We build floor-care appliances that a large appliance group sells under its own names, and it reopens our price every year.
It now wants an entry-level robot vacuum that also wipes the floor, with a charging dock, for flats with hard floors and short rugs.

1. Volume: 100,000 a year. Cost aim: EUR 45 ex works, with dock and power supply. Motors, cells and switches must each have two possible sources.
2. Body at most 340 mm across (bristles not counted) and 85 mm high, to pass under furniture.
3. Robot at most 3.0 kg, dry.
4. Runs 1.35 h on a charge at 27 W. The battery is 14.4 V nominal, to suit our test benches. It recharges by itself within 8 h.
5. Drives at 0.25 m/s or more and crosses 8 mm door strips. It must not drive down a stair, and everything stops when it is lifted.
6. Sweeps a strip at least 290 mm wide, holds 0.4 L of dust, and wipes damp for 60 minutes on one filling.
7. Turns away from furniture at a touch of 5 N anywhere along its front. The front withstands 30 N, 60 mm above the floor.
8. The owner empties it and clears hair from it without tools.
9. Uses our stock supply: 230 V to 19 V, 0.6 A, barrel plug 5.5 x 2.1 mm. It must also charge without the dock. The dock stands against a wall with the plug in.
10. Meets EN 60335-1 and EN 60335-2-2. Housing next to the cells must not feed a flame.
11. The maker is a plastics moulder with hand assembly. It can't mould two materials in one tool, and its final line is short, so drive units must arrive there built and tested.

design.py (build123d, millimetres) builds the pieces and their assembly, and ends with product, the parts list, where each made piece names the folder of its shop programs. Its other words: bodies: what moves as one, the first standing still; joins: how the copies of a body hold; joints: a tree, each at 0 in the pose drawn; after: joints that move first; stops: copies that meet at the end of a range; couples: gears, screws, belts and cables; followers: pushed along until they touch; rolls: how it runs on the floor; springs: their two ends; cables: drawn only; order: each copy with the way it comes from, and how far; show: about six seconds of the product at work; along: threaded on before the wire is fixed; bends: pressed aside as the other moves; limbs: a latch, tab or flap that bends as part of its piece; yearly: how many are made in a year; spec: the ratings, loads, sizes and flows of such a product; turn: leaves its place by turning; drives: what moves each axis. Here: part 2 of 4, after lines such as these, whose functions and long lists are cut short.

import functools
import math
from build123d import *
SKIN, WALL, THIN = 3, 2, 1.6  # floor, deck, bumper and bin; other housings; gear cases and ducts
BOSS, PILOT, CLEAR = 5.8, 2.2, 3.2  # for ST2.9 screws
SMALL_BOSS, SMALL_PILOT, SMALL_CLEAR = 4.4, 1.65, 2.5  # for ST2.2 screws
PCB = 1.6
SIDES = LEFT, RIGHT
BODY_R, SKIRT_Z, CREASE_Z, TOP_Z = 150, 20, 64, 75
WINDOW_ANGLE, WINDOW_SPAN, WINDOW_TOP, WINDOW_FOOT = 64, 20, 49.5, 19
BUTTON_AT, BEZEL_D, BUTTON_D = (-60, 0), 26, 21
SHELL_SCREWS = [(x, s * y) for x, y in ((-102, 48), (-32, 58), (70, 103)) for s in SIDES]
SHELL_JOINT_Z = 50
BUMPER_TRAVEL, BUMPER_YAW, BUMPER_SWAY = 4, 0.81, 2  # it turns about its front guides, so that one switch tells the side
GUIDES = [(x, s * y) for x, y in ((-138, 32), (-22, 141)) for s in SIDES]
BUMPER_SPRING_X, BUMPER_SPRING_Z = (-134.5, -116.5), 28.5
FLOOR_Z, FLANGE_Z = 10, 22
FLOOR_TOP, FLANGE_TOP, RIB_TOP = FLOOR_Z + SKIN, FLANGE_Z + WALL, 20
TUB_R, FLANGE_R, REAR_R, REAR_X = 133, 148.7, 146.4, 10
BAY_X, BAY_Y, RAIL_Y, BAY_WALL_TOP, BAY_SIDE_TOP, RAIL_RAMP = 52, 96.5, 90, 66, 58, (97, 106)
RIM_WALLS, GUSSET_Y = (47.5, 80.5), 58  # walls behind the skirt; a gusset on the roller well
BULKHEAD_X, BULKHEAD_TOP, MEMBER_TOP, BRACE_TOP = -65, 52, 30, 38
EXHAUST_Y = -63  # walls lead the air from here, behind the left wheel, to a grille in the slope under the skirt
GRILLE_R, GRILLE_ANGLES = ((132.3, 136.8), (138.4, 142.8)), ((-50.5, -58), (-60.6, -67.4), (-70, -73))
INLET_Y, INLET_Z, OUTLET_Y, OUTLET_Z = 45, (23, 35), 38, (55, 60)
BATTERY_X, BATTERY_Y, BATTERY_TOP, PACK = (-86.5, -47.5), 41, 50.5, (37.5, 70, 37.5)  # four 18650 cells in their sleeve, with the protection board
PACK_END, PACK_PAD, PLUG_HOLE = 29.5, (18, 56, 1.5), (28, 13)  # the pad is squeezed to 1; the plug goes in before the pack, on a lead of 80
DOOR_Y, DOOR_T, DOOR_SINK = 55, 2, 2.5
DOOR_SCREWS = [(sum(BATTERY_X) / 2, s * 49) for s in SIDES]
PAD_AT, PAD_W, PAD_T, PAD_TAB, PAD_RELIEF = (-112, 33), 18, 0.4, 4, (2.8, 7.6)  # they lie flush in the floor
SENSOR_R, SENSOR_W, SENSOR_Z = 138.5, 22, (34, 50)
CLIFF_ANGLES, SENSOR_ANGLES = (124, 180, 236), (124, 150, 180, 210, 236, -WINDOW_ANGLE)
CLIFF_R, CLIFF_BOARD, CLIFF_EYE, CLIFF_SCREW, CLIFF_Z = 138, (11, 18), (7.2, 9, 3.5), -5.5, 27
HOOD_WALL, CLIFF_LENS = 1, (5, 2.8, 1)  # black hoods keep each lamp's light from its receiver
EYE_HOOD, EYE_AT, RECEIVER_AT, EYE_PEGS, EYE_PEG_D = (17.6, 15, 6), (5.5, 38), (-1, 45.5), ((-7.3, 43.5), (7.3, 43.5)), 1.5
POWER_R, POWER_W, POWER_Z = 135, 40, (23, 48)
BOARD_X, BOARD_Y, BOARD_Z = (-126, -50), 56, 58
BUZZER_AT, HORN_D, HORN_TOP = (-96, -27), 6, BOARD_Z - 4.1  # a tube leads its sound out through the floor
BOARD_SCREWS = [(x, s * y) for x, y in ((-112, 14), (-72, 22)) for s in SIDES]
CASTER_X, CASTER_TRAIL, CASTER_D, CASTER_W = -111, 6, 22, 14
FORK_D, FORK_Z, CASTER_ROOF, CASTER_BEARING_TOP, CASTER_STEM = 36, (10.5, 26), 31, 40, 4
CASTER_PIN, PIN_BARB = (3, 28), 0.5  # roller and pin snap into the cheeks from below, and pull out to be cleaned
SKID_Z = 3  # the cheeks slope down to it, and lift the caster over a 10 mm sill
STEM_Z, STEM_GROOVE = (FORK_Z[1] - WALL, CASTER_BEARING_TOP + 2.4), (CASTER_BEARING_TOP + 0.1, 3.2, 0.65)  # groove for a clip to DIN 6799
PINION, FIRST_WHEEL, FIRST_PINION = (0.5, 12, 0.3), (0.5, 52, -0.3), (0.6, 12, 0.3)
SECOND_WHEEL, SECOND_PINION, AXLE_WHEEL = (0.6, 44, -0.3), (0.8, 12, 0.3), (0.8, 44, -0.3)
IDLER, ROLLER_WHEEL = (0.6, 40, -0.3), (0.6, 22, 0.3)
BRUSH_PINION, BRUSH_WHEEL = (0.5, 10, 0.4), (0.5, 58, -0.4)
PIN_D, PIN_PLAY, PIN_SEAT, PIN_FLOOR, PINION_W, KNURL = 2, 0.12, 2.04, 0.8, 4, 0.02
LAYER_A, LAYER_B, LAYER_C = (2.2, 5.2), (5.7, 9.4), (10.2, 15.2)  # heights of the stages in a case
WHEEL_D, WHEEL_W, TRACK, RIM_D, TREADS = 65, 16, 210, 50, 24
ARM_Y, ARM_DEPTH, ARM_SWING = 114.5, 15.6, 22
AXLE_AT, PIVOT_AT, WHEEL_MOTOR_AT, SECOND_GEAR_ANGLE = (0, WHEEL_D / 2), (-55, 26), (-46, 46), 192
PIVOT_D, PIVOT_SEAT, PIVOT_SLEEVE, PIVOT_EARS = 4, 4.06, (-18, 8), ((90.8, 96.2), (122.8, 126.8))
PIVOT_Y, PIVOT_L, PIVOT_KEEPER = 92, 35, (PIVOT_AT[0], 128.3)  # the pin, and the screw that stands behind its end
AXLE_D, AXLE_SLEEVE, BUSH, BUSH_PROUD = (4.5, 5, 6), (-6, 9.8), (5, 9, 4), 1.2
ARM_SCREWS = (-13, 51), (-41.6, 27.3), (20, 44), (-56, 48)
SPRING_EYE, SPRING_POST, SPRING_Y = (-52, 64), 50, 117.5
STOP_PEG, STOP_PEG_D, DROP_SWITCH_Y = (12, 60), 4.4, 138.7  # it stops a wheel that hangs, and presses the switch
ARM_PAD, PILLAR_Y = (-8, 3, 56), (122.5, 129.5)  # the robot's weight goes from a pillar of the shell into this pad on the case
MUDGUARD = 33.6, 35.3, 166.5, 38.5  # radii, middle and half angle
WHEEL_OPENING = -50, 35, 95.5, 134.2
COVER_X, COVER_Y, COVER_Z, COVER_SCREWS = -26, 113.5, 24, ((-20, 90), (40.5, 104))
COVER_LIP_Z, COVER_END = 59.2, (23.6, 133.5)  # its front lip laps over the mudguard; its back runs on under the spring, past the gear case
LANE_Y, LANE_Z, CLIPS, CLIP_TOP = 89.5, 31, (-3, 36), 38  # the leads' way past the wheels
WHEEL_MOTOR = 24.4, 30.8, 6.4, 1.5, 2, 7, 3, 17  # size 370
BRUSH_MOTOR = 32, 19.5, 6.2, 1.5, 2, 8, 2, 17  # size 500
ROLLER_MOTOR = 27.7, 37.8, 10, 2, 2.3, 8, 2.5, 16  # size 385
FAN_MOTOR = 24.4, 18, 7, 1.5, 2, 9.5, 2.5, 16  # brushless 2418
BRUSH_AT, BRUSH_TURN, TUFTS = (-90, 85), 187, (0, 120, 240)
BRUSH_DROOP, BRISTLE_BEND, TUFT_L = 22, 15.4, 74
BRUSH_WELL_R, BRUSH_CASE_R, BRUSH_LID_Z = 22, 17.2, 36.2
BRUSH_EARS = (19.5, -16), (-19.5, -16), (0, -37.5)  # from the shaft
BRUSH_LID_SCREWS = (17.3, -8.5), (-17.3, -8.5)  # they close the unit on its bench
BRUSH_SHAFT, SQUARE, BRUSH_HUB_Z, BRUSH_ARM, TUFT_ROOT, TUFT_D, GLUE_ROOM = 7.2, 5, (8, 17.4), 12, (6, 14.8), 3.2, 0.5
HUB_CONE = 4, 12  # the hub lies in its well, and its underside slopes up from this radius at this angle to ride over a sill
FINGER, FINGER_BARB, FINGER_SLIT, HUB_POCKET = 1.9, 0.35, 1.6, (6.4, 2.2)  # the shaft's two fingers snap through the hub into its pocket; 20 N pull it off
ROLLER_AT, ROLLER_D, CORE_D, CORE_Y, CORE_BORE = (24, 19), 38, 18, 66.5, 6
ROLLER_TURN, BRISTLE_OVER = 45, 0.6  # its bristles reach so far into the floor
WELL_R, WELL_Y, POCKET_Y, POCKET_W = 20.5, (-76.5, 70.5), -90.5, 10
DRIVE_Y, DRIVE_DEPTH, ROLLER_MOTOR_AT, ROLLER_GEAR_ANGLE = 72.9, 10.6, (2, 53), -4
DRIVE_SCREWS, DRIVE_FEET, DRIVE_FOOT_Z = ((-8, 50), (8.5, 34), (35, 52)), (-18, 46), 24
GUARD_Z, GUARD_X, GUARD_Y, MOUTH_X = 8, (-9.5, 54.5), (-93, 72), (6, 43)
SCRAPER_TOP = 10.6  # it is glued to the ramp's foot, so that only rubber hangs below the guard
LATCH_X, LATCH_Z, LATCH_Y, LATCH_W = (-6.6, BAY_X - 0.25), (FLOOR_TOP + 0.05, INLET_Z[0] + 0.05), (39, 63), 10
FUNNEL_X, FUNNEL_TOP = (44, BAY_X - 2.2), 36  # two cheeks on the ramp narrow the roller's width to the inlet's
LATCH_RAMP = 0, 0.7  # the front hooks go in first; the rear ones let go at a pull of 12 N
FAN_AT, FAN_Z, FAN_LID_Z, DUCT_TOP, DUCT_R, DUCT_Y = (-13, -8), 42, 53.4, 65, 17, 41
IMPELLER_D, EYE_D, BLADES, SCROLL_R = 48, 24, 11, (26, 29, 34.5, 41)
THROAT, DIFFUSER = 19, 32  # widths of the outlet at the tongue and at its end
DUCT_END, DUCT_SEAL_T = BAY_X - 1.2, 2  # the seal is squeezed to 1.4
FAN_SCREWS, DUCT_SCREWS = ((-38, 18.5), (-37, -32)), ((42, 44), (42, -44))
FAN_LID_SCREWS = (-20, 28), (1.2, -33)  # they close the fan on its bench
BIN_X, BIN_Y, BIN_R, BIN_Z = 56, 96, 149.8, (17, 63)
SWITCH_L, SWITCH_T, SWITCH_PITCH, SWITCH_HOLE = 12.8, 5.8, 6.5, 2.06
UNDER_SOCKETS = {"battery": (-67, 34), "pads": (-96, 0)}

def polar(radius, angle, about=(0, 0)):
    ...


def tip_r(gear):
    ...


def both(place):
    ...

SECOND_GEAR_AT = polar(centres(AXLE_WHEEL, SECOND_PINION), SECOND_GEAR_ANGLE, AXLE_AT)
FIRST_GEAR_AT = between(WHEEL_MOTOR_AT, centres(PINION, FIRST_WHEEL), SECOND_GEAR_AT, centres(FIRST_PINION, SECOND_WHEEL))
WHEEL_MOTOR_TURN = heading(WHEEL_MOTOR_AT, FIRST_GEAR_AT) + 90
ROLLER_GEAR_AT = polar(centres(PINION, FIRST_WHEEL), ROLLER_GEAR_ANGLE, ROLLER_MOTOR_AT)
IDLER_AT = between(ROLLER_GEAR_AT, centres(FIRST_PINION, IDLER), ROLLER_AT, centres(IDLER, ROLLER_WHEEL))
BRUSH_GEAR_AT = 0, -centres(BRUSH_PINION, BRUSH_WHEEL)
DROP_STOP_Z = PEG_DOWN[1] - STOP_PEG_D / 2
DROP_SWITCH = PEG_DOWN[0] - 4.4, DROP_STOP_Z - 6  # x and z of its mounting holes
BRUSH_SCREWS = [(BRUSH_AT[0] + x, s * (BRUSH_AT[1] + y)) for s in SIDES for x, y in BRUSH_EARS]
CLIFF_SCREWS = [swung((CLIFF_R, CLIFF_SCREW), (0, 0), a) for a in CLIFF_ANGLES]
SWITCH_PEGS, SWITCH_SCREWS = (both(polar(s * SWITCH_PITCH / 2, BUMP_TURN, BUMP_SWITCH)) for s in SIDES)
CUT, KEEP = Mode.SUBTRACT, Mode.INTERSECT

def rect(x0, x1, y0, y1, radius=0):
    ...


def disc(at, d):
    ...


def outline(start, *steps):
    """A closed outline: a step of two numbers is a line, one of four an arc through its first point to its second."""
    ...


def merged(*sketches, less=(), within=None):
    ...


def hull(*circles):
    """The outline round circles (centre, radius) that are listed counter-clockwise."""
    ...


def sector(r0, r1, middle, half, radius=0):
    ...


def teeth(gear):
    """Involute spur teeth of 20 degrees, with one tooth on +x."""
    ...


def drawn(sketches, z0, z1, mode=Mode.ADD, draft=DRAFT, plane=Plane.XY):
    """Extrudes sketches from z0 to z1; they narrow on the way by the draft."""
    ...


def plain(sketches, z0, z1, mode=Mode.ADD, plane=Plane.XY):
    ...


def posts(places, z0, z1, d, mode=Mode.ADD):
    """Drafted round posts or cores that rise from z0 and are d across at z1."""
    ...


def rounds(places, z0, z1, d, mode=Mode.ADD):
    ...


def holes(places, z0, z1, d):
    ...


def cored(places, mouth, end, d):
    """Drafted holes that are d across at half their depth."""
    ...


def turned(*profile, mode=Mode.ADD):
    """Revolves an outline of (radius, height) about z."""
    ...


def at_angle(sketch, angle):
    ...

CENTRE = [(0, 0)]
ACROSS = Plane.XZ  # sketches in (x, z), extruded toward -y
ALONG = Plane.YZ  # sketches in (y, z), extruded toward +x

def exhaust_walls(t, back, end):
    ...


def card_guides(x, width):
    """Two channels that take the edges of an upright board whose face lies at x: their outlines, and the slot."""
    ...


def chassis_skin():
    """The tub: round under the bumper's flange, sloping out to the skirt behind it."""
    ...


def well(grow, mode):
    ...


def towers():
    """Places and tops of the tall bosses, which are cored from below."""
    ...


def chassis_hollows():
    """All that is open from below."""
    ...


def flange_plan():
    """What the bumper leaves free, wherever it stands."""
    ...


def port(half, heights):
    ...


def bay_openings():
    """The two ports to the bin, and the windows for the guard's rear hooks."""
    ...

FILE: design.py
def make_chassis():
    (x0, x1), root = BATTERY_X, FLOOR_Z + 0.5
    front, back, inner, outer = WHEEL_OPENING
    covers = [place for at in COVER_SCREWS for place in both(at)]
    with BuildPart() as rear_room:
        turned((0, FLOOR_TOP), (TUB_R + 1.2, FLOOR_TOP), (REAR_R - WALL, FLANGE_Z + 0.3), (REAR_R - WALL + 0.1, FLANGE_TOP + 1), (0, FLANGE_TOP + 1))
        drawn(rect(REAR_X + WALL, 200, -200, 200), FLANGE_TOP + 2, FLOOR_Z, KEEP)
    with BuildPart() as inside:  # ribs and posts that stand on the floor and its slopes
        for s in SIDES:
            drawn(rect(BAY_X, 118, s * BAY_Y, s * (BAY_Y + SKIN + 0.8)), FLOOR_Z, BAY_SIDE_TOP)
            drawn([sector(REAR_R - 3, REAR_R, s * angle, 4) for angle in RIM_WALLS], FLOOR_Z, BAY_SIDE_TOP)
            x, z = DROP_SWITCH
            drawn(rect(x - 8, x + 8, s * outer, s * (DROP_SWITCH_Y + 4.5)), FLOOR_Z, z + 3)
            drawn(rect(x + 1, x + 8, s * outer, s * (DROP_SWITCH_Y - 2.9)), FLOOR_Z, DROP_STOP_Z)
            drawn([at_angle(rect(REAR_R - 3.4, REAR_R - 0.8, -1, 1), s * WINDOW_ANGLE + a) for a in (-10, 10)], FLOOR_Z, WINDOW_TOP - 5)
        for angle, (guides, _), top in ((-WINDOW_ANGLE, card_guides(SENSOR_R, SENSOR_W), SENSOR_Z[0] + 10), (WINDOW_ANGLE, card_guides(POWER_R, POWER_W), POWER_Z[0] + 18)):
            drawn([at_angle(guide, angle) for guide in guides], FLOOR_Z, top)
        turned((0, root), (TUB_R + 1.8, root), (REAR_R - 0.3, FLANGE_Z - 0.4), (REAR_R - 0.9, TOP_Z), (0, TOP_Z), mode=KEEP)
    with BuildPart() as rails:  # their ramps lift a bin that is offered low
        drawn([rect(BAY_X + 1, RAIL_RAMP[1], s * RAIL_Y, s * (RAIL_Y + WALL)) for s in SIDES], root, BIN_Z[0])
        plain(outline((RAIL_RAMP[0], BIN_Z[0]), (RAIL_RAMP[1], root + WALL), (RAIL_RAMP[1], BIN_Z[0])), -BAY_Y, BAY_Y, CUT, ACROSS)
    with BuildPart() as chassis:
        add(chassis_skin())
        plain(merged(flange_plan(), merged(disc((0, 0), 2 * REAR_R), within=rect(0, 200, -200, 200))), FLANGE_Z, FLANGE_TOP)
        turned((0, FLOOR_TOP), (TUB_R - 4, FLOOR_TOP), (TUB_R - SKIN - 0.2, FLOOR_TOP + 0.8), (TUB_R - SKIN, FLANGE_TOP + 1), (0, FLANGE_TOP + 1), mode=CUT)
        add(rear_room.part, mode=CUT)

        # Bin bay and wheel openings
        drawn(merged(rect(BAY_X + 2.6, 200, -RAIL_Y, RAIL_Y), rect(100, 200, -BAY_Y, BAY_Y)), FLANGE_TOP + 1, FLOOR_Z - 1, CUT)
        drawn([merged(rect(front, back, s * inner, s * outer, 3), rect(PIVOT_AT[0] - 6, 0, s * PIVOT_EARS[0][1], s * PIVOT_EARS[1][0])) for s in SIDES], FLANGE_TOP + 1, FLOOR_Z - 1, CUT)
        drawn(rect(BAY_X - 0.3, BAY_X + 2.4, -BAY_Y - 1, BAY_Y + 1), root, BAY_WALL_TOP)
        add([inside.part, rails.part])
        drawn([rect(front + 6, 4, s * (outer - 0.1), s * (outer + 1.9)) for s in SIDES], FLANGE_Z + 0.5, BAY_SIDE_TOP)  # they close the wheel wells
        drawn([rect(3, REAR_X + 1, s * (outer + 0.1), s * (outer + 1.7)) for s in SIDES], FLANGE_Z + 0.5, FLANGE_TOP + 4)

        # Wells, bays and towers
        well(WALL, Mode.ADD)
        drawn(rect(x0 - 2.4, x1 + 3, -BATTERY_Y - 3, BATTERY_Y + 3, 4), root, BATTERY_TOP + WALL)
        drawn(rect(x0 - 3.7, x1 + 3.7, -DOOR_Y - 2.2, DOOR_Y + 2.2, 6), root, FLOOR_Z + DOOR_T + WALL)
        posts([(CASTER_X, 0)], root + 1.3, CASTER_ROOF + WALL, FORK_D + 5.6)
        posts([(CASTER_X, 0)], CASTER_ROOF + 1, CASTER_BEARING_TOP, CASTER_STEM + 4)
        with BuildPart() as brush_wells:
            posts(both(BRUSH_AT), root, FLANGE_TOP, 2 * (BRUSH_WELL_R + WALL))
            posts(BRUSH_SCREWS, root, FLANGE_TOP, BOSS)
            turned((0, root), (TUB_R - 2, root), (TUB_R - 0.5, FLOOR_TOP), (TUB_R - 0.3, FLANGE_TOP), (0, FLANGE_TOP), mode=KEEP)
        add(brush_wells.part)
        posts(SHELL_SCREWS, root, SHELL_JOINT_Z, 9.4)
        posts([BUZZER_AT], root, HORN_TOP, HORN_D + 3)
        for places, top in towers():
            posts(places, root, top, BOSS + 0.6)
        rounds(both((SPRING_POST, SPRING_Y)), SPRING_EYE[1] - 1, SPRING_EYE[1] + 1, 4.2)  # necks for the springs' hooks
        posts(BOARD_SCREWS, CASTER_ROOF + 1, BOARD_Z, SMALL_BOSS + 0.6)
        posts([BUTTON_AT], BATTERY_TOP + 1, BOARD_Z, 3)
        posts(DOOR_SCREWS, root, FLOOR_Z + DOOR_SINK + DOOR_T + WALL, 13.8)
        posts(DOOR_SCREWS, root, FLANGE_TOP, BOSS + 0.6)
        posts(DUCT_SCREWS, ROLLER_AT[1] + WELL_R + 1, FAN_LID_Z, BOSS)
        feet = [(x, DRIVE_Y + 6) for x in DRIVE_FEET]
        posts(feet, root, DRIVE_FOOT_Z, BOSS)
        for y0, y1 in PIVOT_EARS:  # ears for the wheel arms' pins
            foot = root if y0 < 100 else FLANGE_Z + 0.1
            drawn([rect(PIVOT_AT[0] - 4.5, PIVOT_AT[0] + 4.5, s * y0, s * y1, 1) for s in SIDES], foot, PIVOT_AT[1] + 4.2)

        # Seats for sensors, switches and springs along the front
        guides, slot = card_guides(SENSOR_R, SENSOR_W)
        drawn([at_angle(guide, a) for guide in guides for a in SENSOR_ANGLES[:-1]], FLANGE_Z + 0.5, SENSOR_Z[0] + 10)
        drawn([at_angle(slot, a) for a in SENSOR_ANGLES], SENSOR_Z[0] + 10, SENSOR_Z[0], CUT, 0.5)
        drawn(at_angle(card_guides(POWER_R, POWER_W)[1], WINDOW_ANGLE), POWER_Z[0] + 18, POWER_Z[0], CUT, 0.4)
        posts(CLIFF_SCREWS, FLANGE_Z + 0.5, CLIFF_Z, SMALL_BOSS)
        posts(SWITCH_PEGS, FLANGE_Z + 0.5, FLANGE_TOP + 5, SWITCH_HOLE - 0.2)
        posts(SWITCH_SCREWS, FLANGE_Z + 0.5, FLANGE_Z - 6, SMALL_BOSS)
        posts(both(PIVOT_KEEPER), FLANGE_Z + 0.5, FLANGE_Z - 3, SMALL_BOSS + 0.2)
        seat = BUMPER_SPRING_X[1]
        drawn([merged(rect(seat - 9, seat + 1.7, y - 4.6, y + 4.6), less=[rect(seat - 10, seat - 0.17, y - 2.8, y + 2.8)]) for _, y in GUIDES[:2]], root, BUMPER_SPRING_Z + 4)
        drawn([rect(seat - 9, seat + 1, y - 0.8, y + 0.8) for _, y in GUIDES[:2]], root, BUMPER_SPRING_Z - 2.8)
        x, z = DROP_SWITCH
        plain([rect(x - SWITCH_L / 2 - 0.06, x + SWITCH_L / 2 + 0.06, y - SWITCH_T / 2 - 0.06, y + SWITCH_T / 2 + 0.06) for _, y in both((0, DROP_SWITCH_Y))], z + 3, z - 1.5, CUT)
        drawn([rect(x - 5.8, x + 9, y - 2, y + 2) for _, y in both((0, DROP_SWITCH_Y))], z + 3, z - 5.4, CUT)

        # Floor ribs
        well_x = ROLLER_AT[0] - WELL_R - 1
        (tower_x, side), rear_tower = SHELL_SCREWS[3], SHELL_SCREWS[5]
        ribs = [rect(a, b, s * y - 0.9, s * y + 0.9) for a, b, y in ((x1 + 1, well_x, 10), (x1 + 1, well_x, 26), (-116, BULKHEAD_X, side)) for s in SIDES]
        ribs += [rect(x - 0.9, x + 0.9, s * y0, s * y1) for x, y0, y1 in ((-24, 0, side), (SHELL_SCREWS[0][0], 46, side), (BUZZER_AT[0], 13, 27)) for s in SIDES]
        drawn(merged(*ribs), root, RIB_TOP)

        # Bulkheads, side members, and braces for the bay's wall and the springs' posts
        drawn(rect(ROLLER_AT[0] + 4, BAY_X + 1, GUSSET_Y - SKIN / 2, GUSSET_Y + SKIN / 2), ROLLER_AT[1] + WELL_R + 1, BAY_SIDE_TOP + 5)
        drawn([rect(BULKHEAD_X - SKIN / 2, BULKHEAD_X + SKIN / 2, s * (BATTERY_Y + 1), s * (TUB_R - 21)) for s in SIDES], root, BULKHEAD_TOP)
        for a, b, top in ((BULKHEAD_X, tower_x, MEMBER_TOP), (tower_x, well_x + 6, BRACE_TOP)):
            drawn([rect(a, b, s * side - SKIN / 2, s * side + SKIN / 2) for s in SIDES], root, top)
        drawn(merged(*[rect(x1 + 1, well_x + 6, y - 1.3, y + 1.3) for y in (10, 26)], rect(-25.3, -22.7, 10, side)), root, BRACE_TOP)
        drawn([hull((a, SKIN / 2), (b, SKIN / 2)) for a, b in zip(both((SPRING_POST, SPRING_Y)), both(rear_tower))], root, BRACE_TOP)
        drawn([hull((a, SKIN / 2), (b, SKIN / 2)) for a, b in zip(both((SPRING_POST, SPRING_Y)), both((BAY_X + 2, BAY_Y + 1.5)))], root, MEMBER_TOP)

        # The exhaust's walls, with a notch for the fan's outlet
        drawn(exhaust_walls(SKIN, BAY_X + 1, LANE_Y - 3), root, BAY_WALL_TOP)
        drawn(rect(*(FAN_AT[0] + x for x in diffuser_end(THIN + 0.6)), EXHAUST_Y - 2, EXHAUST_Y + 2), BAY_WALL_TOP, FAN_Z - 0.2, CUT)

        # Kerbs that carry the wheel covers, and clips for the leads
        for s in SIDES:
            drawn(merged(rect(COVER_X, back + 2.1, s * (inner - 2.1), s * (TUB_R - 4)), less=[rect(front, back + 0.1, s * (inner - 0.1), s * (outer + 3), 3)]), root, COVER_Z)
            for end, top in ((inner - 1, COVER_Z), (inner - WALL - 0.1, CLIP_TOP)):
                drawn([rect(x - 1, x + 1, s * (LANE_Y - 4), s * end) for x in CLIPS], root, top)
            drawn(rect(CLIPS[0] - 5, CLIPS[1] + 9, s * (LANE_Y - 1.7), s * (LANE_Y + 1.7)), CLIP_TOP, LANE_Z - 2, CUT)
        posts(covers, root, COVER_Z, BOSS + 1.6)

        add(chassis_hollows(), mode=CUT)

        # Openings
        plain(bay_openings(), BAY_X - 1, BAY_X + 5, CUT, ALONG)
        plain(disc(PIVOT_AT, PIVOT_SEAT), -BODY_R, 0.1 - PIVOT_Y, CUT, ACROSS)
        plain(disc(PIVOT_AT, PIVOT_SEAT), PIVOT_Y - 0.1, BODY_R, CUT, ACROSS)
        through = [rect(ROLLER_AT[0] - 9.5, ROLLER_AT[0] + 9.5, DRIVE_Y - 0.1, DRIVE_Y + DRIVE_DEPTH + 3, 1)]
        through += [rect(LATCH_X[0] - 0.1, LATCH_X[0] + 2.6, y - LATCH_W / 2 - 0.4, y + LATCH_W / 2 + 0.4) for y in (-LATCH_Y[0], LATCH_Y[0])]
        through += [rect(x - PAD_TAB / 2 - 0.2, x + PAD_TAB / 2 + 0.2, y + s * (PAD_W / 2 - 0.9), y + s * (PAD_W / 2 + 0.4)) for x, y in both(PAD_AT) for s in SIDES]
        plain(through, FLOOR_Z, FLOOR_TOP, CUT)
        drawn([sector(*radii, (a + b) / 2, (a - b) / 2, 1) for radii in GRILLE_R for a, b in GRILLE_ANGLES], FLANGE_TOP, FLOOR_Z - 1, CUT)
        deep, wide, off = CLIFF_EYE
        through = [at_angle(rect(CLIFF_R - deep / 2 - 0.1, CLIFF_R + deep / 2 + 0.1, off - wide / 2 - 0.1, off + wide / 2 + 0.1), a) for a in CLIFF_ANGLES]
        through += [rect(x - SMALL_BOSS / 2, x + BUMPER_TRAVEL + SMALL_BOSS / 2, y - 2.5, y + 2.5, 1.5) for x, y in GUIDES[:2]]
        through += [rect(x - SMALL_BOSS / 2, x + BUMPER_TRAVEL + SMALL_BOSS / 2, y - math.copysign(SMALL_BOSS / 2 + BUMPER_SWAY, y), y * 1.1, 1.5) for x, y in GUIDES[2:]]
        through += [disc(at, BRUSH_SHAFT + 3.6) for at in both(BRUSH_AT)]
        plain(through, FLANGE_Z, FLANGE_TOP, CUT)
        x, y = UNDER_SOCKETS["battery"]
        plain(rect(x - PLUG_HOLE[0] / 2, x + PLUG_HOLE[0] / 2, y - PLUG_HOLE[1] / 2, y + PLUG_HOLE[1] / 2, 1), BATTERY_TOP, BATTERY_TOP + WALL, CUT)  # for the pack's plug and two fingers
        holes([(CASTER_X, 0)], CASTER_ROOF, CASTER_BEARING_TOP, CASTER_STEM + 0.2)
        holes(SHELL_SCREWS, SHELL_JOINT_Z - WALL, SHELL_JOINT_Z, CLEAR)
        for places, top in (*towers(), (BRUSH_SCREWS, FLANGE_TOP), (DUCT_SCREWS, FAN_LID_Z), (feet, DRIVE_FOOT_Z), (covers, COVER_Z)):
            cored(places, top + 2, top - 10, PILOT)
        cored(DOOR_SCREWS, FLOOR_Z + DOOR_SINK, FLANGE_TOP - 1.3, PILOT)
        cored(BOARD_SCREWS, BOARD_Z, BOARD_Z - 6, SMALL_PILOT)
        holes(CLIFF_SCREWS, FLANGE_Z, CLIFF_Z, SMALL_PILOT + 0.15)
        cored(SWITCH_SCREWS, FLANGE_TOP, FLANGE_Z - 4.8, SMALL_PILOT - 0.1)
    return chassis.part


def make_battery_door():
    x0, x1 = BATTERY_X
    with BuildPart() as door:
        plain(rect(x0 - 1.4, x1 + 1.4, -DOOR_Y, DOOR_Y, 4), 0, DOOR_T)
        posts(DOOR_SCREWS, DOOR_T - 0.5, DOOR_SINK + DOOR_T, 9.4)
        posts(DOOR_SCREWS, 0, DOOR_SINK, 6, CUT)
        holes(DOOR_SCREWS, 0, DOOR_SINK + DOOR_T, CLEAR)
    return door.part


def make_battery_pad():
    wide, long, t = PACK_PAD
    with BuildPart() as foam:
        plain(rect(-wide / 2, wide / 2, -long / 2, long / 2, 2), 0, t)
    return foam.part


def pad(folded):
    """A charging pad with its two tabs upright, or folded over the floor."""
    half, t, top = PAD_W / 2, PAD_T, SKIN
    with BuildSketch() as section:
        with BuildLine() as path:
            ends = [(half - 3.2, top + t / 2), (half - t / 2, top + t / 2)] if folded else [(half - t / 2, top + 3.2 - 0.26)]
            FilletPolyline(*[(-y, z) for y, z in ends], (t / 2 - half, t / 2), (half - t / 2, t / 2), *ends[::-1], radius=1.5 * t)
        trace(path.line, line_width=t)
    with BuildPart() as piece:
        plain(section.sketch, -PAD_TAB / 2, PAD_TAB / 2, plane=ALONG)
        plain(merged(rect(-half, half, -half, half, 2), less=[rect(-PAD_RELIEF[0], PAD_RELIEF[0], s * PAD_RELIEF[1], s * PAD_W) for s in SIDES]), 0, t)
    return piece.part


def make_charging_pad():
    return pad(True)


def cliff_chambers():
    return [CLIFF_EYE[2] + s * (CLIFF_LENS[1] + HOOD_WALL + 0.2) / 2 for s in SIDES]


def make_cliff_hood():
    """One chamber for the lamp and one for the receiver, each with a ledge for its own lens."""
    (deep, wide, off), (long, across, _) = CLIFF_EYE, CLIFF_LENS
    with BuildPart() as hood:
        drawn(rect(-deep / 2 - 1, deep / 2 + 1, off - wide / 2 - 1, off + wide / 2 + 1), CLIFF_Z, FLANGE_TOP)
        drawn(rect(-deep / 2, deep / 2, off - wide / 2, off + wide / 2), FLANGE_TOP, FLANGE_Z)
        for grow, floor in ((0.1, FLANGE_Z + HOOD_WALL), (-0.4, FLANGE_Z)):
            drawn([rect(-long / 2 - grow, long / 2 + grow, y - across / 2 - grow, y + across / 2 + grow) for y in cliff_chambers()], CLIFF_Z, floor, CUT)
    return hood.part


def make_cliff_lens():
    long, across, t = CLIFF_LENS
    with BuildPart() as lens:
        plain(rect(-long / 2, long / 2, -across / 2, across / 2), 0, t)
    return lens.part


def make_eye_hood():
    """It stands on a sensor board, with cells for the lamp, their resistors and the dock's receiver."""
    (wide, high, deep), (x, y), (u, v) = EYE_HOOD, EYE_AT, RECEIVER_AT
    middle = sum(SENSOR_Z) / 2
    cells = [rect(s * x - 2.1, s * x + 2.1, y - 2.3, y + 2.3) for s in SIDES] + [rect(-2.3, 2.3, y - 2.3, y + 2.3), rect(-5.7, 5.7, v - 3.3, v + 2.95)]
    with BuildPart() as hood:
        drawn(rect(-wide / 2, wide / 2, middle - high / 2, middle + high / 2, 0.8), 0, deep)
        drawn(cells, 0, deep - HOOD_WALL, CUT)
        holes([(s * x, y) for s in SIDES], 0, deep, 3)
        plain(rect(u - 2, u + 2, v - 2, v + 2, 0.5), 0, deep, CUT)
        rounds(EYE_PEGS, 0.2 - PCB, 0, EYE_PEG_D)
    return hood.part


# ---- Caster
def fork_mouth():
    return rect(0, FORK_D / 2 + 1, -CASTER_W / 2 - 0.2, CASTER_W / 2 + 0.2)


def pin_slots():
    """In each cheek an open slot, and the two slits that free its barbed finger."""
    x, z, r, top = CASTER_TRAIL, CASTER_D / 2, CASTER_PIN[0] / 2, FORK_Z[1] + 1
    front, back, tip = x - r - 0.05, x + r + 0.05, z - 3.5
    slot = outline(
        (front - 0.15, 0), (FORK_D / 2, 0), (FORK_D / 2, tip), (back, tip), (back - PIN_BARB, z - 1.6), (back - PIN_BARB, z - 1.25), (back, z - 0.75),
        (back + 0.2, top), (x + 0.1, top), (x + 0.3, z + r), (front, z + r),
    )
    slit = outline((back + 1.4, tip - 1), (back + 3.1, tip - 1), (back + 2.9, top - 4), (back + 1.6, top - 4))
    with BuildPart() as slots:
        plain(merged(slot, slit), -FORK_D / 2, FORK_D / 2, plane=ACROSS)
        drawn([rect(0, FORK_D / 2, s * (CASTER_W / 2 - 0.2), s * (CASTER_W / 2 + 3.4)) for s in SIDES], top, SKID_Z - 1, KEEP)
    return slots.part


def make_caster_fork():
    r, (low, high) = FORK_D / 2, FORK_Z
    with BuildPart() as cheeks:
        drawn([rect(-r, r, s * (CASTER_W / 2 + 0.3), s * (CASTER_W / 2 + 2.9)) for s in SIDES], high - 1, SKID_Z)
        posts(CENTRE, SKID_Z, high, FORK_D - 2, KEEP)
        plain(outline((-r, high), (-r, low), (3.5 - r, low), (CASTER_TRAIL - 3, SKID_Z), (CASTER_TRAIL + 1, SKID_Z), (CASTER_TRAIL + 7, low), (r, low), (r, high)), -r, r, KEEP, ACROSS)
    with BuildPart() as fork:
        turned((r, low), (r - 0.2, high - 2), (r - 2.2, high), (4.1, high), (4, CASTER_ROOF), (0, CASTER_ROOF), (0, high - WALL), (r - 3, high - WALL), (r - 1.6, high - 3.4), (r - 1.4, low))
        add(cheeks.part)
        drawn(fork_mouth(), SKID_Z, CASTER_D - 3, CUT)
        holes(CENTRE, high - WALL, CASTER_ROOF, CASTER_STEM - 0.06)
        add(pin_slots(), mode=CUT)
    return fork.part


def make_caster_roller():
    r, half = CASTER_D / 2, CASTER_W / 2
    with BuildPart() as roller:
        turned((1.6, 0), (r, 0), (r - 0.55, half / 2, r - 2.2, half - 0.5), (r - 3.6, half - 0.5), (r - 3.7, 1), (3.5, 1), (3.4, half), (1.6, half))
        mirror(about=Plane.XY)
    return roller.part


def make_caster_stem():
    groove, floor, width = STEM_GROOVE
    with BuildPart() as stem:
        rounds(CENTRE, *STEM_Z, CASTER_STEM)
        chamfer(stem.edges().filter_by(GeomType.CIRCLE), 0.3)
        turned((floor / 2, groove), (CASTER_STEM, groove), (CASTER_STEM, groove + width), (floor / 2, groove + width), mode=CUT)
    return stem.part


# ---- Gears
def pinion(gear, shaft):
    with BuildPart() as piece:
        plain(teeth(gear), 0, PINION_W)
        holes(CENTRE, 0, PINION_W, shaft)
        chamfer(piece.edges().filter_by(GeomType.CIRCLE).group_by(Axis.Z)[-1].sort_by(SortBy.LENGTH)[-1], 0.1)
    return piece.part


def make_wheel_pinion():
    return pinion(PINION, WHEEL_MOTOR[4])


def make_roller_pinion():
    return pinion(PINION, ROLLER_MOTOR[4])


def make_brush_pinion():
    return pinion(BRUSH_PINION, BRUSH_MOTOR[4])


def webbed(gear, width, hub_r, web=1.8):
    """A wheel with a rim, a thin web on its underside and a hub."""
    rim = tip_r(gear) - 2.25 * gear[0] - 1.4
    plain(teeth(gear), 0, width)
    turned((hub_r, web), (rim, web), (rim + 0.1, width), (hub_r - 0.1, width), mode=CUT)


def compound(wheel, width, small, height):
    with BuildPart() as gear:
        webbed(wheel, width, tip_r(small) + 0.4)
        plain(teeth(small), width, height)
        holes(CENTRE, 0, height, PIN_D + PIN_PLAY)
    return gear.part


def make_first_gear():
    return compound(FIRST_WHEEL, LAYER_A[1] - LAYER_A[0], FIRST_PINION, DRIVE_DEPTH - 0.2 - LAYER_A[0])


def make_second_gear():
    return compound(SECOND_WHEEL, LAYER_B[1] - LAYER_B[0], SECOND_PINION, ARM_DEPTH - 0.2 - LAYER_B[0])


def make_brush_gear():
    return compound(BRUSH_WHEEL, 3, BRUSH_PINION, 7.6)


def make_axle_gear():
    width = LAYER_C[1] - LAYER_C[0]
    with BuildPart() as gear:
        webbed(AXLE_WHEEL, width, 5.6, 2.2)
        holes(CENTRE, 0, width, AXLE_D[2] - 0.08)
    return gear.part


def make_idler():
    width = DRIVE_DEPTH - 0.2 - LAYER_B[0]
    with BuildPart() as gear:
        webbed(IDLER, width, 3)
        holes(CENTRE, 0, width, PIN_D + PIN_PLAY)
    return gear.part


def make_roller_gear():
    socket = SQUARE / 2 + 0.06  # 0.2 of play on the drafted stub, so that the roller slips out by hand
    with BuildPart() as gear:
        plain(teeth(ROLLER_WHEEL), LAYER_B[0], DRIVE_DEPTH - 0.2)
        posts(CENTRE, LAYER_B[0], 0, 9.7)
        rounds(CENTRE, LAYER_B[0], DRIVE_DEPTH + THIN, 3)
        drawn(rect(-socket, socket, -socket, socket), 0, DRIVE_DEPTH - 2.2, CUT)
    return gear.part


def make_brush_shaft():
    """The side brush's last gear, with its journal, its square and two barbed fingers that hold the hub."""
    top, shoulder, tip = FLANGE_TOP + THIN + 0.4, BRUSH_HUB_Z[1], BRUSH_HUB_Z[0] + 4
    end, ledge = BRUSH_HUB_Z[0] + 0.4, BRUSH_HUB_Z[0] + HUB_POCKET[1]
    half = [(FINGER, tip + 0.5), (FINGER, ledge + 0.1), (FINGER + FINGER_BARB, ledge - 0.5), (FINGER - 0.2, end)]
    with BuildPart() as wheel:
        webbed(BRUSH_WHEEL, 4, BRUSH_SHAFT / 2 + 0.4)
    with BuildPart() as shaft:
        with Locations((0, 0, top)):
            add(wheel.part)
        posts(CENTRE, top, shoulder, BRUSH_SHAFT - 0.26)
        drawn(rect(-SQUARE / 2, SQUARE / 2, -SQUARE / 2, SQUARE / 2, 0.6), shoulder, tip)
        posts(CENTRE, top + 4, shoulder + 3, 3.6, CUT)
        plain(outline(*[(-y, z) for y, z in half], *half[::-1]), -FINGER, FINGER, plane=ALONG)
        plain(rect(-SQUARE, SQUARE, -FINGER_SLIT / 2, FINGER_SLIT / 2), end - 1, shoulder - 1, CUT)
    return shaft.part


# ---- Gear cases
def case_plan(lobes, inset):
    return hull(*[(at, r - inset) for at, r in lobes])


def motor_screws(motor, at=(0, 0), turn=0):
    return [polar(motor[7] / 2, turn + a, at) for a in (0, 180)]


def motor_seat(motor, at, turn, z0, z1):
    holes([at], z0, z1, motor[2] + 0.1)
    holes(motor_screws(motor, at, turn), z0, z1, motor[6] + 0.3)


def case_tub(lobes, depth, screws):
    drawn(case_plan(lobes, 0), 0, depth)
    drawn(case_plan(lobes, THIN + 0.1), depth, THIN, CUT)
    posts(screws, 0, depth, SMALL_BOSS)
    cored(screws, depth, 1.2, SMALL_PILOT)


def case_lid(lobes, depth, screws):
    plain(merged(case_plan(lobes, 0.15), *[disc(at, SMALL_BOSS + 0.6) for at in screws]), depth, depth + THIN)
    plain(merged(case_plan(lobes, THIN + 0.2), less=[case_plan(lobes, THIN + 1.1), *[disc(at, SMALL_BOSS + 0.5) for at in screws]]), depth - 1, depth)
    holes(screws, depth, depth + THIN, SMALL_CLEAR)


def blind_seats(places, depth, pin_length):
    """The lid's seats for the gear pins, which are shut in between case and lid."""
    end = PIN_FLOOR + pin_length + 0.1
    posts(places, depth + THIN - 0.2, end + 1, SMALL_BOSS)
    holes(places, DRIVE_DEPTH, end, PIN_SEAT)


ARM_LOBES = [(at, tip_r(gear) + 3.2) for at, gear in ((SECOND_GEAR_AT, SECOND_WHEEL), (AXLE_AT, AXLE_WHEEL), (FIRST_GEAR_AT, FIRST_WHEEL))] + [(WHEEL_MOTOR_AT, 13.6)]


@functools.cache
def make_left_wheel_case():
    (low, high), (near, far) = PIVOT_SLEEVE, AXLE_SLEEVE
    with BuildPart() as case:
        plain(hull((PIVOT_AT, 4.5), (SECOND_GEAR_AT, 10), (WHEEL_MOTOR_AT, 10)), 0, 3)
        drawn(hull((SPRING_EYE, 4), (WHEEL_MOTOR_AT, 11)), 0, 4)
        drawn([hull((PIVOT_AT, 1), (at, 1)) for at in (WHEEL_MOTOR_AT, SECOND_GEAR_AT)], 0, high - 0.5)
        drawn(rect(*ARM_PAD[:2], AXLE_AT[1], ARM_PAD[2]), 0, ARM_DEPTH)
        drawn(Pos(*AXLE_AT) * sector(*MUDGUARD), 0, WHEEL_OPENING[2] + 1 - ARM_Y)
        case_tub(ARM_LOBES, ARM_DEPTH, ARM_SCREWS)
        for at, d, ends in ((PIVOT_AT, 8.2, PIVOT_SLEEVE), (AXLE_AT, BUSH[1] + 3.2, (near + BUSH_PROUD, far - BUSH_PROUD))):
            for end in ends:
                posts([at], 0, end, d)
        posts([FIRST_GEAR_AT], 0, LAYER_A[0] - 0.2, SMALL_BOSS)
        posts([SECOND_GEAR_AT], 0, LAYER_B[0] - 0.2, SMALL_BOSS)
        holes([FIRST_GEAR_AT, SECOND_GEAR_AT], PIN_FLOOR, LAYER_B[0], PIN_SEAT)
        for end in PIVOT_SLEEVE:
            posts([PIVOT_AT], end, (low + high) / 2, PIVOT_D + 0.08, CUT)
        for end in AXLE_SLEEVE:
            posts([AXLE_AT], end, 0, BUSH[1] - 1.2, CUT)
        cored([AXLE_AT], near + BUSH_PROUD, near + BUSH[2], BUSH[1] - 0.06)
        cored([AXLE_AT], far - BUSH_PROUD, far - BUSH[2], BUSH[1] - 0.06)
        cored([SPRING_EYE], 4, 0, 3)
        motor_seat(WHEEL_MOTOR, WHEEL_MOTOR_AT, WHEEL_MOTOR_TURN, 0, THIN)
    return case.part


@functools.cache
def make_left_wheel_lid():
    with BuildPart() as lid:
        plain(hull((STOP_PEG, 4), (AXLE_AT, 17)), ARM_DEPTH, ARM_DEPTH + THIN)
        case_lid(ARM_LOBES, ARM_DEPTH, ARM_SCREWS)
        plain(hull((STOP_PEG, 1), (AXLE_AT, 1)), ARM_DEPTH, ARM_DEPTH + THIN + 1.6)
        posts([STOP_PEG], ARM_DEPTH, DROP_SWITCH_Y + 2 - ARM_Y, STOP_PEG_D - 0.14)
        posts([FIRST_GEAR_AT], ARM_DEPTH, DRIVE_DEPTH, SMALL_BOSS)
        blind_seats([FIRST_GEAR_AT, SECOND_GEAR_AT], ARM_DEPTH, 16)
    return lid.part


def other_hand(piece):
    with BuildPart() as twin:
        add(mirror(piece, about=Plane.XZ, mode=Mode.PRIVATE))
    return twin.part


def make_right_wheel_case():
    return other_hand(make_left_wheel_case())


def make_right_wheel_lid():
    return other_hand(make_left_wheel_lid())


def cover_body(inset):
    """The hood over the right wheel, or the room in it; the mudguard and the gear case close it in front and outside."""
    _, back, inner, _ = WHEEL_OPENING
    x, z, r, past = back + WALL - inset, AXLE_AT[1], back + WALL - 0.9 - inset, 5 * bool(inset)
    front, side = COVER_X - 0.5, inner - WALL + inset
    with BuildPart() as steps:
        drawn(rect(front + inset, 60, side, COVER_Y + past), COVER_Z, TOP_Z)
        drawn(rect(front - past if inset else COVER_END[0], 60, side, COVER_END[1] + past), COVER_Z, COVER_LIP_Z)
    with BuildPart() as body:
        plain(outline((front - 6, COVER_Z), (x + 0.1, COVER_Z), (x, z + 0.5), (*polar(r, 45, (x - r, z)), x - r, z + r), (front - 6, z + r)), -BODY_R, 0, plane=ACROSS)
        add(steps.part, mode=KEEP)
    return body.part


def lane_rib(grow=0):
    """On the cover: it shuts the leads in their front clip, and on the left the exhaust in its way."""
    return rect(CLIPS[0] - 1 - grow, CLIPS[0] + 1 + grow, LANE_Y - 2.7 - grow, WHEEL_OPENING[2] - 0.5)


@functools.cache
def make_right_wheel_cover():
    _, back, inner, _ = WHEEL_OPENING
    with BuildPart() as cover:
        add(cover_body(0))
        plain([hull((at, 3.4), (to, 3.3)) for at, to in zip(COVER_SCREWS, ((COVER_SCREWS[0][0], inner), (back, COVER_SCREWS[1][1])))], COVER_Z, COVER_Z + WALL)
        drawn(lane_rib(), CLIP_TOP + 0.3, BAY_WALL_TOP)
        add(cover_body(WALL), mode=CUT)
        holes(COVER_SCREWS, COVER_Z, COVER_Z + WALL, CLEAR)
    return cover.part


def make_left_wheel_cover():
    return other_hand(make_right_wheel_cover())


def axle_profile():
    (tip, journal, head), z0, z1 = (d / 2 for d in AXLE_D), AXLE_SLEEVE[0] - 0.3, LAYER_C[0]
    return (0, z0 - 10), (tip - 0.3, z0 - 10), (tip, z0 - 9.7), (tip, z0 - 0.4), (journal - 0.02, z0), (journal - 0.02, z1), (head, z1 + 0.3), (head, LAYER_C[1] - 0.3), (head - 0.3, LAYER_C[1]), (0, LAYER_C[1])


def make_axle():
    with BuildPart() as axle:
        turned(*axle_profile())
    return axle.part


def make_wheel_hub():
    r, top = RIM_D / 2, AXLE_SLEEVE[0] - 0.3 + ARM_Y - TRACK / 2 + WHEEL_W / 2
    with BuildPart() as hub:
        turned((AXLE_D[0] / 2 - 0.03, 0), (r + 0.1, 0), (r - 0.1, WHEEL_W), (r - SKIN + 0.1, WHEEL_W), (r - SKIN - 0.1, SKIN), (4.8, SKIN), (4.7, top), (AXLE_D[0] / 2 - 0.03, top))
        drawn([at_angle(rect(4, r - 1, -0.9, 0.9), a) for a in range(0, 360, 60)], 1, top - 2)
        drawn([at_angle(rect(r - 1, r + 1, -1, 1), a) for a in range(0, 360, 60)], 0, WHEEL_W)  # keys for the tyre
        cored(CENTRE, 0, top - 7.5, AXLE_D[0] + 0.5)
    return hub.part


def make_tyre():
    r, half = WHEEL_D / 2, WHEEL_W / 2
    with BuildPart() as tyre:
        turned((RIM_D / 2 - 0.5, -half), (r - 1, -half), (r, 1 - half), (r, half - 1), (r - 1, half), (RIM_D / 2 - 0.5, half))
        for s in SIDES:
            plain([at_angle(rect(r - 1.3, r + 1, -1, 1), (k + 0.5 + s / 4) * 360 / TREADS) for k in range(TREADS)], 0, s * half, CUT)
        plain([at_angle(rect(RIM_D / 2 - 1, RIM_D / 2 + 1, -1, 1), a) for a in range(0, 360, 60)], -half, half, CUT)
    return tyre.part


# ---- Side brush
def brush_plan(inset):
    return merged(disc((0, 0), 2 * (BRUSH_CASE_R - inset)), disc(BRUSH_GEAR_AT, 2 * (BRUSH_CASE_R - inset)))


def make_brush_case():
    floor = FLANGE_TOP + THIN
    with BuildPart() as case:
        drawn(brush_plan(0), FLANGE_TOP, BRUSH_LID_Z)
        drawn(brush_plan(THIN), BRUSH_LID_Z, floor, CUT)
        posts(BRUSH_EARS, FLANGE_TOP, BRUSH_LID_Z, BOSS + 1.2)
        posts(BRUSH_LID_SCREWS, FLANGE_TOP, BRUSH_LID_Z, SMALL_BOSS + 1.2)
        posts(CENTRE, FLANGE_TOP, BRUSH_HUB_Z[1] + 1, BRUSH_SHAFT + 3.2)
        rounds(CENTRE, FLANGE_TOP, floor + 0.4, BRUSH_SHAFT + 3.2)
        rounds([BRUSH_GEAR_AT], FLANGE_TOP, floor + 0.2, SMALL_BOSS)
        cored(BRUSH_EARS, BRUSH_LID_Z, FLANGE_TOP, CLEAR + 0.1)
        cored(BRUSH_LID_SCREWS, BRUSH_LID_Z, FLANGE_TOP + 1.2, SMALL_PILOT)
        posts(CENTRE, floor + 0.4, BRUSH_HUB_Z[1] + 1, BRUSH_SHAFT - 0.05, CUT)
        holes([BRUSH_GEAR_AT], FLANGE_TOP + PIN_FLOOR, floor + 1, PIN_SEAT)
    return case.part


def make_brush_lid():
    top = BRUSH_LID_Z + THIN
    with BuildPart() as lid:
        plain(merged(brush_plan(0.1), *[disc(at, BOSS + 1.2) for at in BRUSH_EARS], *[disc(at, SMALL_BOSS + 1.2) for at in BRUSH_LID_SCREWS]), BRUSH_LID_Z, top)
        plain(merged(brush_plan(THIN + 0.1), less=[brush_plan(THIN + 1), *[disc(at, BOSS + 1.7) for at in BRUSH_EARS]]), BRUSH_LID_Z - 1, BRUSH_LID_Z)
        rounds([BRUSH_GEAR_AT], BRUSH_LID_Z - 2.4, top, SMALL_BOSS)
        holes([BRUSH_GEAR_AT], BRUSH_LID_Z - 3, top - PIN_FLOOR - 0.1, PIN_SEAT)
        holes(BRUSH_EARS, BRUSH_LID_Z, top, CLEAR)
        holes(BRUSH_LID_SCREWS, BRUSH_LID_Z, top, SMALL_CLEAR)
        motor_seat(BRUSH_MOTOR, (0, 0), 0, BRUSH_LID_Z, top)
    return lid.part


def tuft_plane(angle):
    """The root of a bristle tuft in the hub; its z runs out along the tuft."""
    return Plane(Rot(0, 0, angle) * Pos(TUFT_ROOT[0], 0, TUFT_ROOT[1]) * Rot(0, 90 + BRUSH_DROOP, 0))


def hub_underside(r):
    return r, BRUSH_HUB_Z[0] + (r - HUB_CONE[0]) * math.tan(math.radians(HUB_CONE[1]))


def brush_hub_blank():
    (low, high), rim, hole = BRUSH_HUB_Z, BRUSH_ARM + 1, FINGER + 0.1
    with BuildPart() as hub:
        turned((0, low), (8, low), (8, low + 2.2), (4.6, low + 3.5), (4.5, high), (0, high))
        drawn([at_angle(rect(3, BRUSH_ARM, -2.7, 2.7, 1), a) for a in TUFTS], low, high)
        turned((0, low), (HUB_CONE[0], low), hub_underside(rim), (rim, high - 2.4), (TUFT_ROOT[0] + 1, high), (0, high), mode=KEEP)
        drawn(rect(-SQUARE / 2 - 0.05, SQUARE / 2 + 0.05, -SQUARE / 2 - 0.05, SQUARE / 2 + 0.05, 0.5), high, low + 4, CUT)
        holes(CENTRE, low - 1, low + HUB_POCKET[1], HUB_POCKET[0])
        plain(rect(-hole, hole, -hole, hole), low, low + 5, CUT)
    return hub.part


def make_brush_hub():
    with BuildPart() as hub:
        add(brush_hub_blank())
        for a in TUFTS:
            plain(disc((0, 0), TUFT_D), -GLUE_ROOM, 12, CUT, tuft_plane(a))
    return hub.part


def make_tuft():
    with BuildPart() as tuft:
        rounds(CENTRE, 0, 22, TUFT_D - 0.05)
        for k in range(-3, 4):
            with Locations(Location((0.5 * (-1) ** k, 0.3 * k, 20), (-1.3 * k, -BRISTLE_BEND, 0))):
                Cylinder(0.5, TUFT_L - 20, align=(Align.CENTER, Align.CENTER, Align.MIN))
    return tuft.part


def make_felt_washer():
    with BuildPart() as washer:
        plain(merged(disc((0, 0), BRUSH_SHAFT + 6.6), less=[disc((0, 0), BRUSH_SHAFT + 0.2)]), 0, 1)
    return washer.part

# ---- Roller and its drive
DRIVE_LOBES = [(ROLLER_AT, tip_r(ROLLER_WHEEL) + 3.2), (IDLER_AT, tip_r(IDLER) + 3.2), (ROLLER_GEAR_AT, tip_r(FIRST_WHEEL) + 3.2), (ROLLER_MOTOR_AT, 13.2)]


def make_roller_case():
    front, back = DRIVE_FEET
    z = DRIVE_FOOT_Z
    with BuildPart() as case:
        plain(outline((front - 4, z), (back + 4, z), (back + 4, z + 5), IDLER_AT, ROLLER_MOTOR_AT, (front - 4, z + 8)), 0, THIN)
        feet = [rect(front - 4, ROLLER_AT[0] - 8, z, z + WALL), rect(ROLLER_AT[0] + 8, back + 4, z, z + WALL)]
        drawn(feet, 0, DRIVE_DEPTH - 0.4)
        case_tub(DRIVE_LOBES, DRIVE_DEPTH, DRIVE_SCREWS)
        plain([hull(((x, -6), CLEAR / 2), ((x, -20), CLEAR / 2 + 0.3)) for x in DRIVE_FEET], z - 1, z + 3, CUT, Plane((0, 0, 0), (1, 0, 0), (0, 1, 0)))
        posts([ROLLER_AT], 0, LAYER_B[0] - 0.2, 13)
        posts([ROLLER_AT], LAYER_B[0], -1, 9.9, CUT)
        posts([ROLLER_GEAR_AT], 0, LAYER_A[0] - 0.2, SMALL_BOSS)
        posts([IDLER_AT], 0, LAYER_B[0] - 0.2, 3.8)
        holes([ROLLER_GEAR_AT, IDLER_AT], PIN_FLOOR, LAYER_B[0], PIN_SEAT)
        motor_seat(ROLLER_MOTOR, ROLLER_MOTOR_AT, ROLLER_GEAR_ANGLE + 90, 0, THIN)
    return other_hand(case.part)


def make_roller_lid():
    with BuildPart() as lid:
        case_lid(DRIVE_LOBES, DRIVE_DEPTH, DRIVE_SCREWS)
        blind_seats([ROLLER_GEAR_AT, IDLER_AT], DRIVE_DEPTH, 12)
        holes([ROLLER_AT], DRIVE_DEPTH, DRIVE_DEPTH + THIN, 3.2)
    return other_hand(lid.part)


def tee(tip, play=0):
    """The foot of a blade or bristle strip, pointing along +x."""
    low, neck, foot, stem = 4.8 - play, 6.8 + play, 2 + play, 0.8 + play
    return outline((low, -foot), (neck, -foot), (neck, -stem), (tip, -stem), (tip, stem), (neck, stem), (neck, foot), (low, foot))


def core_section():
    half = CORE_BORE / 2
    return merged(disc((0, 0), CORE_D), less=[rect(-half, half, -half, half), *[at_angle(tee(CORE_D, 0.1), a) for a in range(0, 360, 90)]])


def make_roller_core():
    with BuildPart() as core:
        plain(core_section(), -CORE_Y, CORE_Y)
    return core.part


def blade_section():
    return tee(ROLLER_D / 2 - 0.5)


def make_blade():
    with BuildPart() as blade:
        plain(blade_section(), 0.1 - CORE_Y, CORE_Y - 0.1)
    return blade.part


def make_bristle_strip():
    with BuildPart() as strip:
        plain(tee(CORE_D / 2 + 0.5), 0.1 - CORE_Y, CORE_Y - 0.1)
        with Locations(*[Location((CORE_D / 2, 0, z), (0, 90, 0)) for z in range(-63, 64, 6)]):
            Cone(0.7, 1.5, (ROLLER_D - CORE_D) / 2 + BRISTLE_OVER, align=(Align.CENTER, Align.CENTER, Align.MIN))
    return strip.part


def roller_cap():
    half = CORE_BORE / 2 + 0.03
    rounds(CENTRE, 0, WALL, CORE_D + 3)
    drawn(rect(-half, half, -half, half, 0.6), 0, -10, draft=0.5)


def make_drive_cap():
    with BuildPart() as cap:
        roller_cap()
        drawn(rect(-SQUARE / 2, SQUARE / 2, -SQUARE / 2, SQUARE / 2, 0.6), WALL, DRIVE_Y + 5 - CORE_Y)
        cored(CENTRE, -10, 0, 2.6)
        cored(CENTRE, DRIVE_Y + 5 - CORE_Y, WALL, 2.2)
    return cap.part


def make_idle_cap():
    with BuildPart() as cap:
        roller_cap()
        holes(CENTRE, -9, WALL, 2.94)
    return cap.part


def make_bearing_cap():
    """It holds the roller's bush, and its disc keeps hair out."""
    half = POCKET_W / 2
    with BuildPart() as cap:
        rounds(CENTRE, 0, THIN, CORE_D + 3)
        drawn(rect(-half - 0.1, half + 0.1, -half - 0.1, half + 0.1, 2), THIN, 15)
        holes(CENTRE, 0, 4, 5.96)
        posts(CENTRE, 4, 13.2, 5, CUT)
    return cap.part


def funnel_plan(grow):
    (x0, x1), wide, narrow = (x + grow for x in FUNNEL_X), CORE_Y + 1, INLET_Y + grow / 2
    half = [(MOUTH_X[0], wide), (x0, wide), (x1, narrow), (BAY_X, narrow)]
    return outline(*[(x, -y) for x, y in half], *half[::-1])


def under_ramp():
    with BuildPart() as room:
        plain(outline((MOUTH_X[1] + THIN, GUARD_Z), (BAY_X, GUARD_Z), (BAY_X, INLET_Z[0] - 2.4), (BAY_X - 0.5, INLET_Z[0] - 2.4)), -BAY_Y, BAY_Y, plane=ACROSS)
        drawn(funnel_plan(0.4), GUARD_Z, INLET_Z[0], KEEP)
    return room.part


def latches():
    """Face, way, height of the catch, rise of the barb and place of each of the guard's four hooks."""
    return [(*hook, s * y) for *hook, y in zip(LATCH_X, (-1, 1), LATCH_Z, LATCH_RAMP, LATCH_Y) for s in SIDES]


def guard_hook(face, way, catch, rise, y):
    barb = catch + rise
    section = (-0.2, GUARD_Z), (0, catch), (0.7, barb), (0.65, barb + 0.5), (-0.3, barb + 2.6), (-1.1, barb + 2.6), (-1.6, GUARD_Z)
    with BuildPart() as hook:
        plain(outline(*[(face + way * u, v) for u, v in section]), -BAY_Y, BAY_Y, plane=ACROSS)
        drawn(rect(*GUARD_X, y - LATCH_W / 2 + 0.1, y + LATCH_W / 2 - 0.1), GUARD_Z, FAN_Z, KEEP)
    return hook.part


def make_guard():
    (x0, x1), (_, m1), x, z = GUARD_X, MOUTH_X, *ROLLER_AT
    with BuildPart() as ramp:  # from the scraper up to the bin's inlet
        plain(outline((m1, GUARD_Z), (m1 + THIN, GUARD_Z), (BAY_X - 0.5, INLET_Z[0] - 2.4), (BAY_X - 0.6, INLET_Z[0]), (BAY_X - 1.1, INLET_Z[0]), (m1, SCRAPER_TOP)), -BAY_Y, BAY_Y, plane=ACROSS)
        drawn(funnel_plan(1), GUARD_Z, INLET_Z[0] + 1, KEEP)
    (near, far), wide = FUNNEL_X, CORE_Y + 1.5
    cheeks = [outline(*[(u, s * v) for u, v in ((far, INLET_Y), (far + 1.7, INLET_Y), (near + 1.7, wide), (near, wide))[::s]]) for s in SIDES]
    with BuildPart() as guard:
        plain(rect(x0, x1, *GUARD_Y, 3), GUARD_Z, FLOOR_Z)
        plain(merged(funnel_plan(0.2), rect(x - 7, x + 7, -CORE_Y - 4.5, CORE_Y + 2.5)), GUARD_Z, FLOOR_Z, CUT)
        plain([rect(m1, m1 + THIN, s * CORE_Y, s * (CORE_Y + 2)) for s in SIDES], GUARD_Z, FLOOR_Z)  # they join the ramp's foot to the plate
        add(ramp.part)
        drawn(cheeks, GUARD_Z, FUNNEL_TOP)
        add(under_ramp(), mode=CUT)
        end = -CORE_Y - WALL - 15.4
        drawn(rect(x - 4.5, x + 4.5, end - THIN, end), GUARD_Z, z + 2)  # keeps the roller on its square
        drawn([rect(x - 4.5, x + 4.5, y - 0.8, y + 0.8) for y in (end + 3, end + 7)], GUARD_Z, z - POCKET_W / 2 - 0.05)
        plain([rect(face - way * 0.2, face + way * 4, y - LATCH_W / 2, y + LATCH_W / 2) for face, way, _, _, y in latches()], GUARD_Z, FLOOR_Z, CUT)
        add([guard_hook(*latch) for latch in latches()])
    return guard.part


def make_scraper():
    with BuildPart() as lip:
        plain(rect(-CORE_Y, CORE_Y, 0, SCRAPER_TOP - 0.4, 0.5), 0, 1)
    return lip.part


# ---- Fan
def diffuser_end(grow):
    """Its two sides in x, from the fan's axis."""
    middle = SCROLL_R[3] - THROAT / 2 + 1
    return middle - DIFFUSER / 2 - grow, middle + DIFFUSER / 2 + grow


def scroll_plan(grow):
    """The spiral round the impeller and its diffuser toward -y."""
    (r0, r1, r2, r3), (near, far) = (r + grow for r in SCROLL_R), diffuser_end(grow)
    x, end = r3 - THROAT - 2 * grow, EXHAUST_Y - SKIN / 2 - FAN_AT[1] - (0 if grow > 1 else 1)
    tongue = x, -math.sqrt((r0 - 0.5) ** 2 - x**2)
    return outline((far, end), (r3, 0), (*polar(r2, 90), -r1, 0), (*polar(r0 + 0.5, 270), *tongue), (near, end))


def from_fan(places):
    return [(x - FAN_AT[0], y - FAN_AT[1]) for x, y in places]


def duct_plan(inset):
    x, y = DUCT_END - FAN_AT[0], -FAN_AT[1]
    ends = [((x + 8, y + s * (DUCT_Y - 3)), 6 - inset) for s in SIDES]
    return merged(hull(*ends, ((0, 0), DUCT_R - inset)), within=rect(-50, x + inset, -80, 80))


def make_scroll():
    with BuildPart() as scroll:
        drawn(scroll_plan(THIN + 0.1), FAN_Z, FAN_LID_Z)
        posts(from_fan(FAN_SCREWS), FAN_Z, FAN_LID_Z, BOSS + 1)
        posts(from_fan(FAN_LID_SCREWS), FAN_Z, FAN_LID_Z, SMALL_BOSS + 0.8)
        drawn([hull((at, 1.2), ((0, 0), 1.2)) for at in from_fan(FAN_SCREWS)], FAN_Z, FAN_LID_Z)
        drawn(scroll_plan(0), FAN_LID_Z, FAN_Z + THIN, CUT)
        cored(from_fan(FAN_SCREWS), FAN_LID_Z, FAN_Z, CLEAR + 0.1)
        cored(from_fan(FAN_LID_SCREWS), FAN_LID_Z, FAN_Z + 1.2, SMALL_PILOT)
        motor_seat(FAN_MOTOR, (0, 0), 0, FAN_Z, FAN_Z + THIN)
    return scroll.part


def duct_ears():
    return [hull((at, BOSS / 2 + 0.6), ((max(at[0], 0), at[1] / 2 if at[0] > 0 else 0), 5)) for at in from_fan(FAN_SCREWS + DUCT_SCREWS)]


def make_fan_lid():
    with BuildPart() as lid:
        plain(merged(scroll_plan(THIN), duct_plan(0), *duct_ears(), *[disc(at, SMALL_BOSS + 0.8) for at in from_fan(FAN_LID_SCREWS)]), FAN_LID_Z, OUTLET_Z[0])
        y = EXHAUST_Y - FAN_AT[1]
        drawn(rect(*diffuser_end(THIN - 0.4), y - 0.9, y + 0.9), OUTLET_Z[0], BAY_WALL_TOP)  # it fills the notch in the exhaust's wall
        holes(CENTRE, FAN_LID_Z, OUTLET_Z[0], EYE_D)
        holes(from_fan(FAN_SCREWS + DUCT_SCREWS), FAN_LID_Z, OUTLET_Z[0], CLEAR)
        holes(from_fan(FAN_LID_SCREWS), FAN_LID_Z, OUTLET_Z[0], SMALL_CLEAR)
    return lid.part


def duct_skin():
    with BuildPart() as skin:
        drawn(duct_plan(0), OUTLET_Z[0], DUCT_TOP)
        fillet(skin.edges().group_by(Axis.Z)[-1].sort_by(Axis.X)[:-1], 3)
    return skin.part


def make_duct():
    with BuildPart() as room:
        drawn(duct_plan(THIN), OUTLET_Z[0], DUCT_TOP - THIN)
        fillet(room.edges().group_by(Axis.Z)[-1].sort_by(Axis.X)[:-1], 3 - THIN)
    with BuildPart() as duct:
        add(duct_skin())
        plain(duct_ears(), OUTLET_Z[0], OUTLET_Z[0] + THIN)
        add(room.part, mode=CUT)
        holes(from_fan(FAN_SCREWS + DUCT_SCREWS), OUTLET_Z[0], DUCT_TOP, CLEAR)
    return duct.part


def make_duct_seal():
    with BuildPart() as seal:
        plain(merged(rect(-DUCT_Y - 4, DUCT_Y + 4, FAN_LID_Z - 2, BAY_WALL_TOP, 2), less=[port(OUTLET_Y, OUTLET_Z)]), 0, DUCT_SEAL_T)
    return seal.part
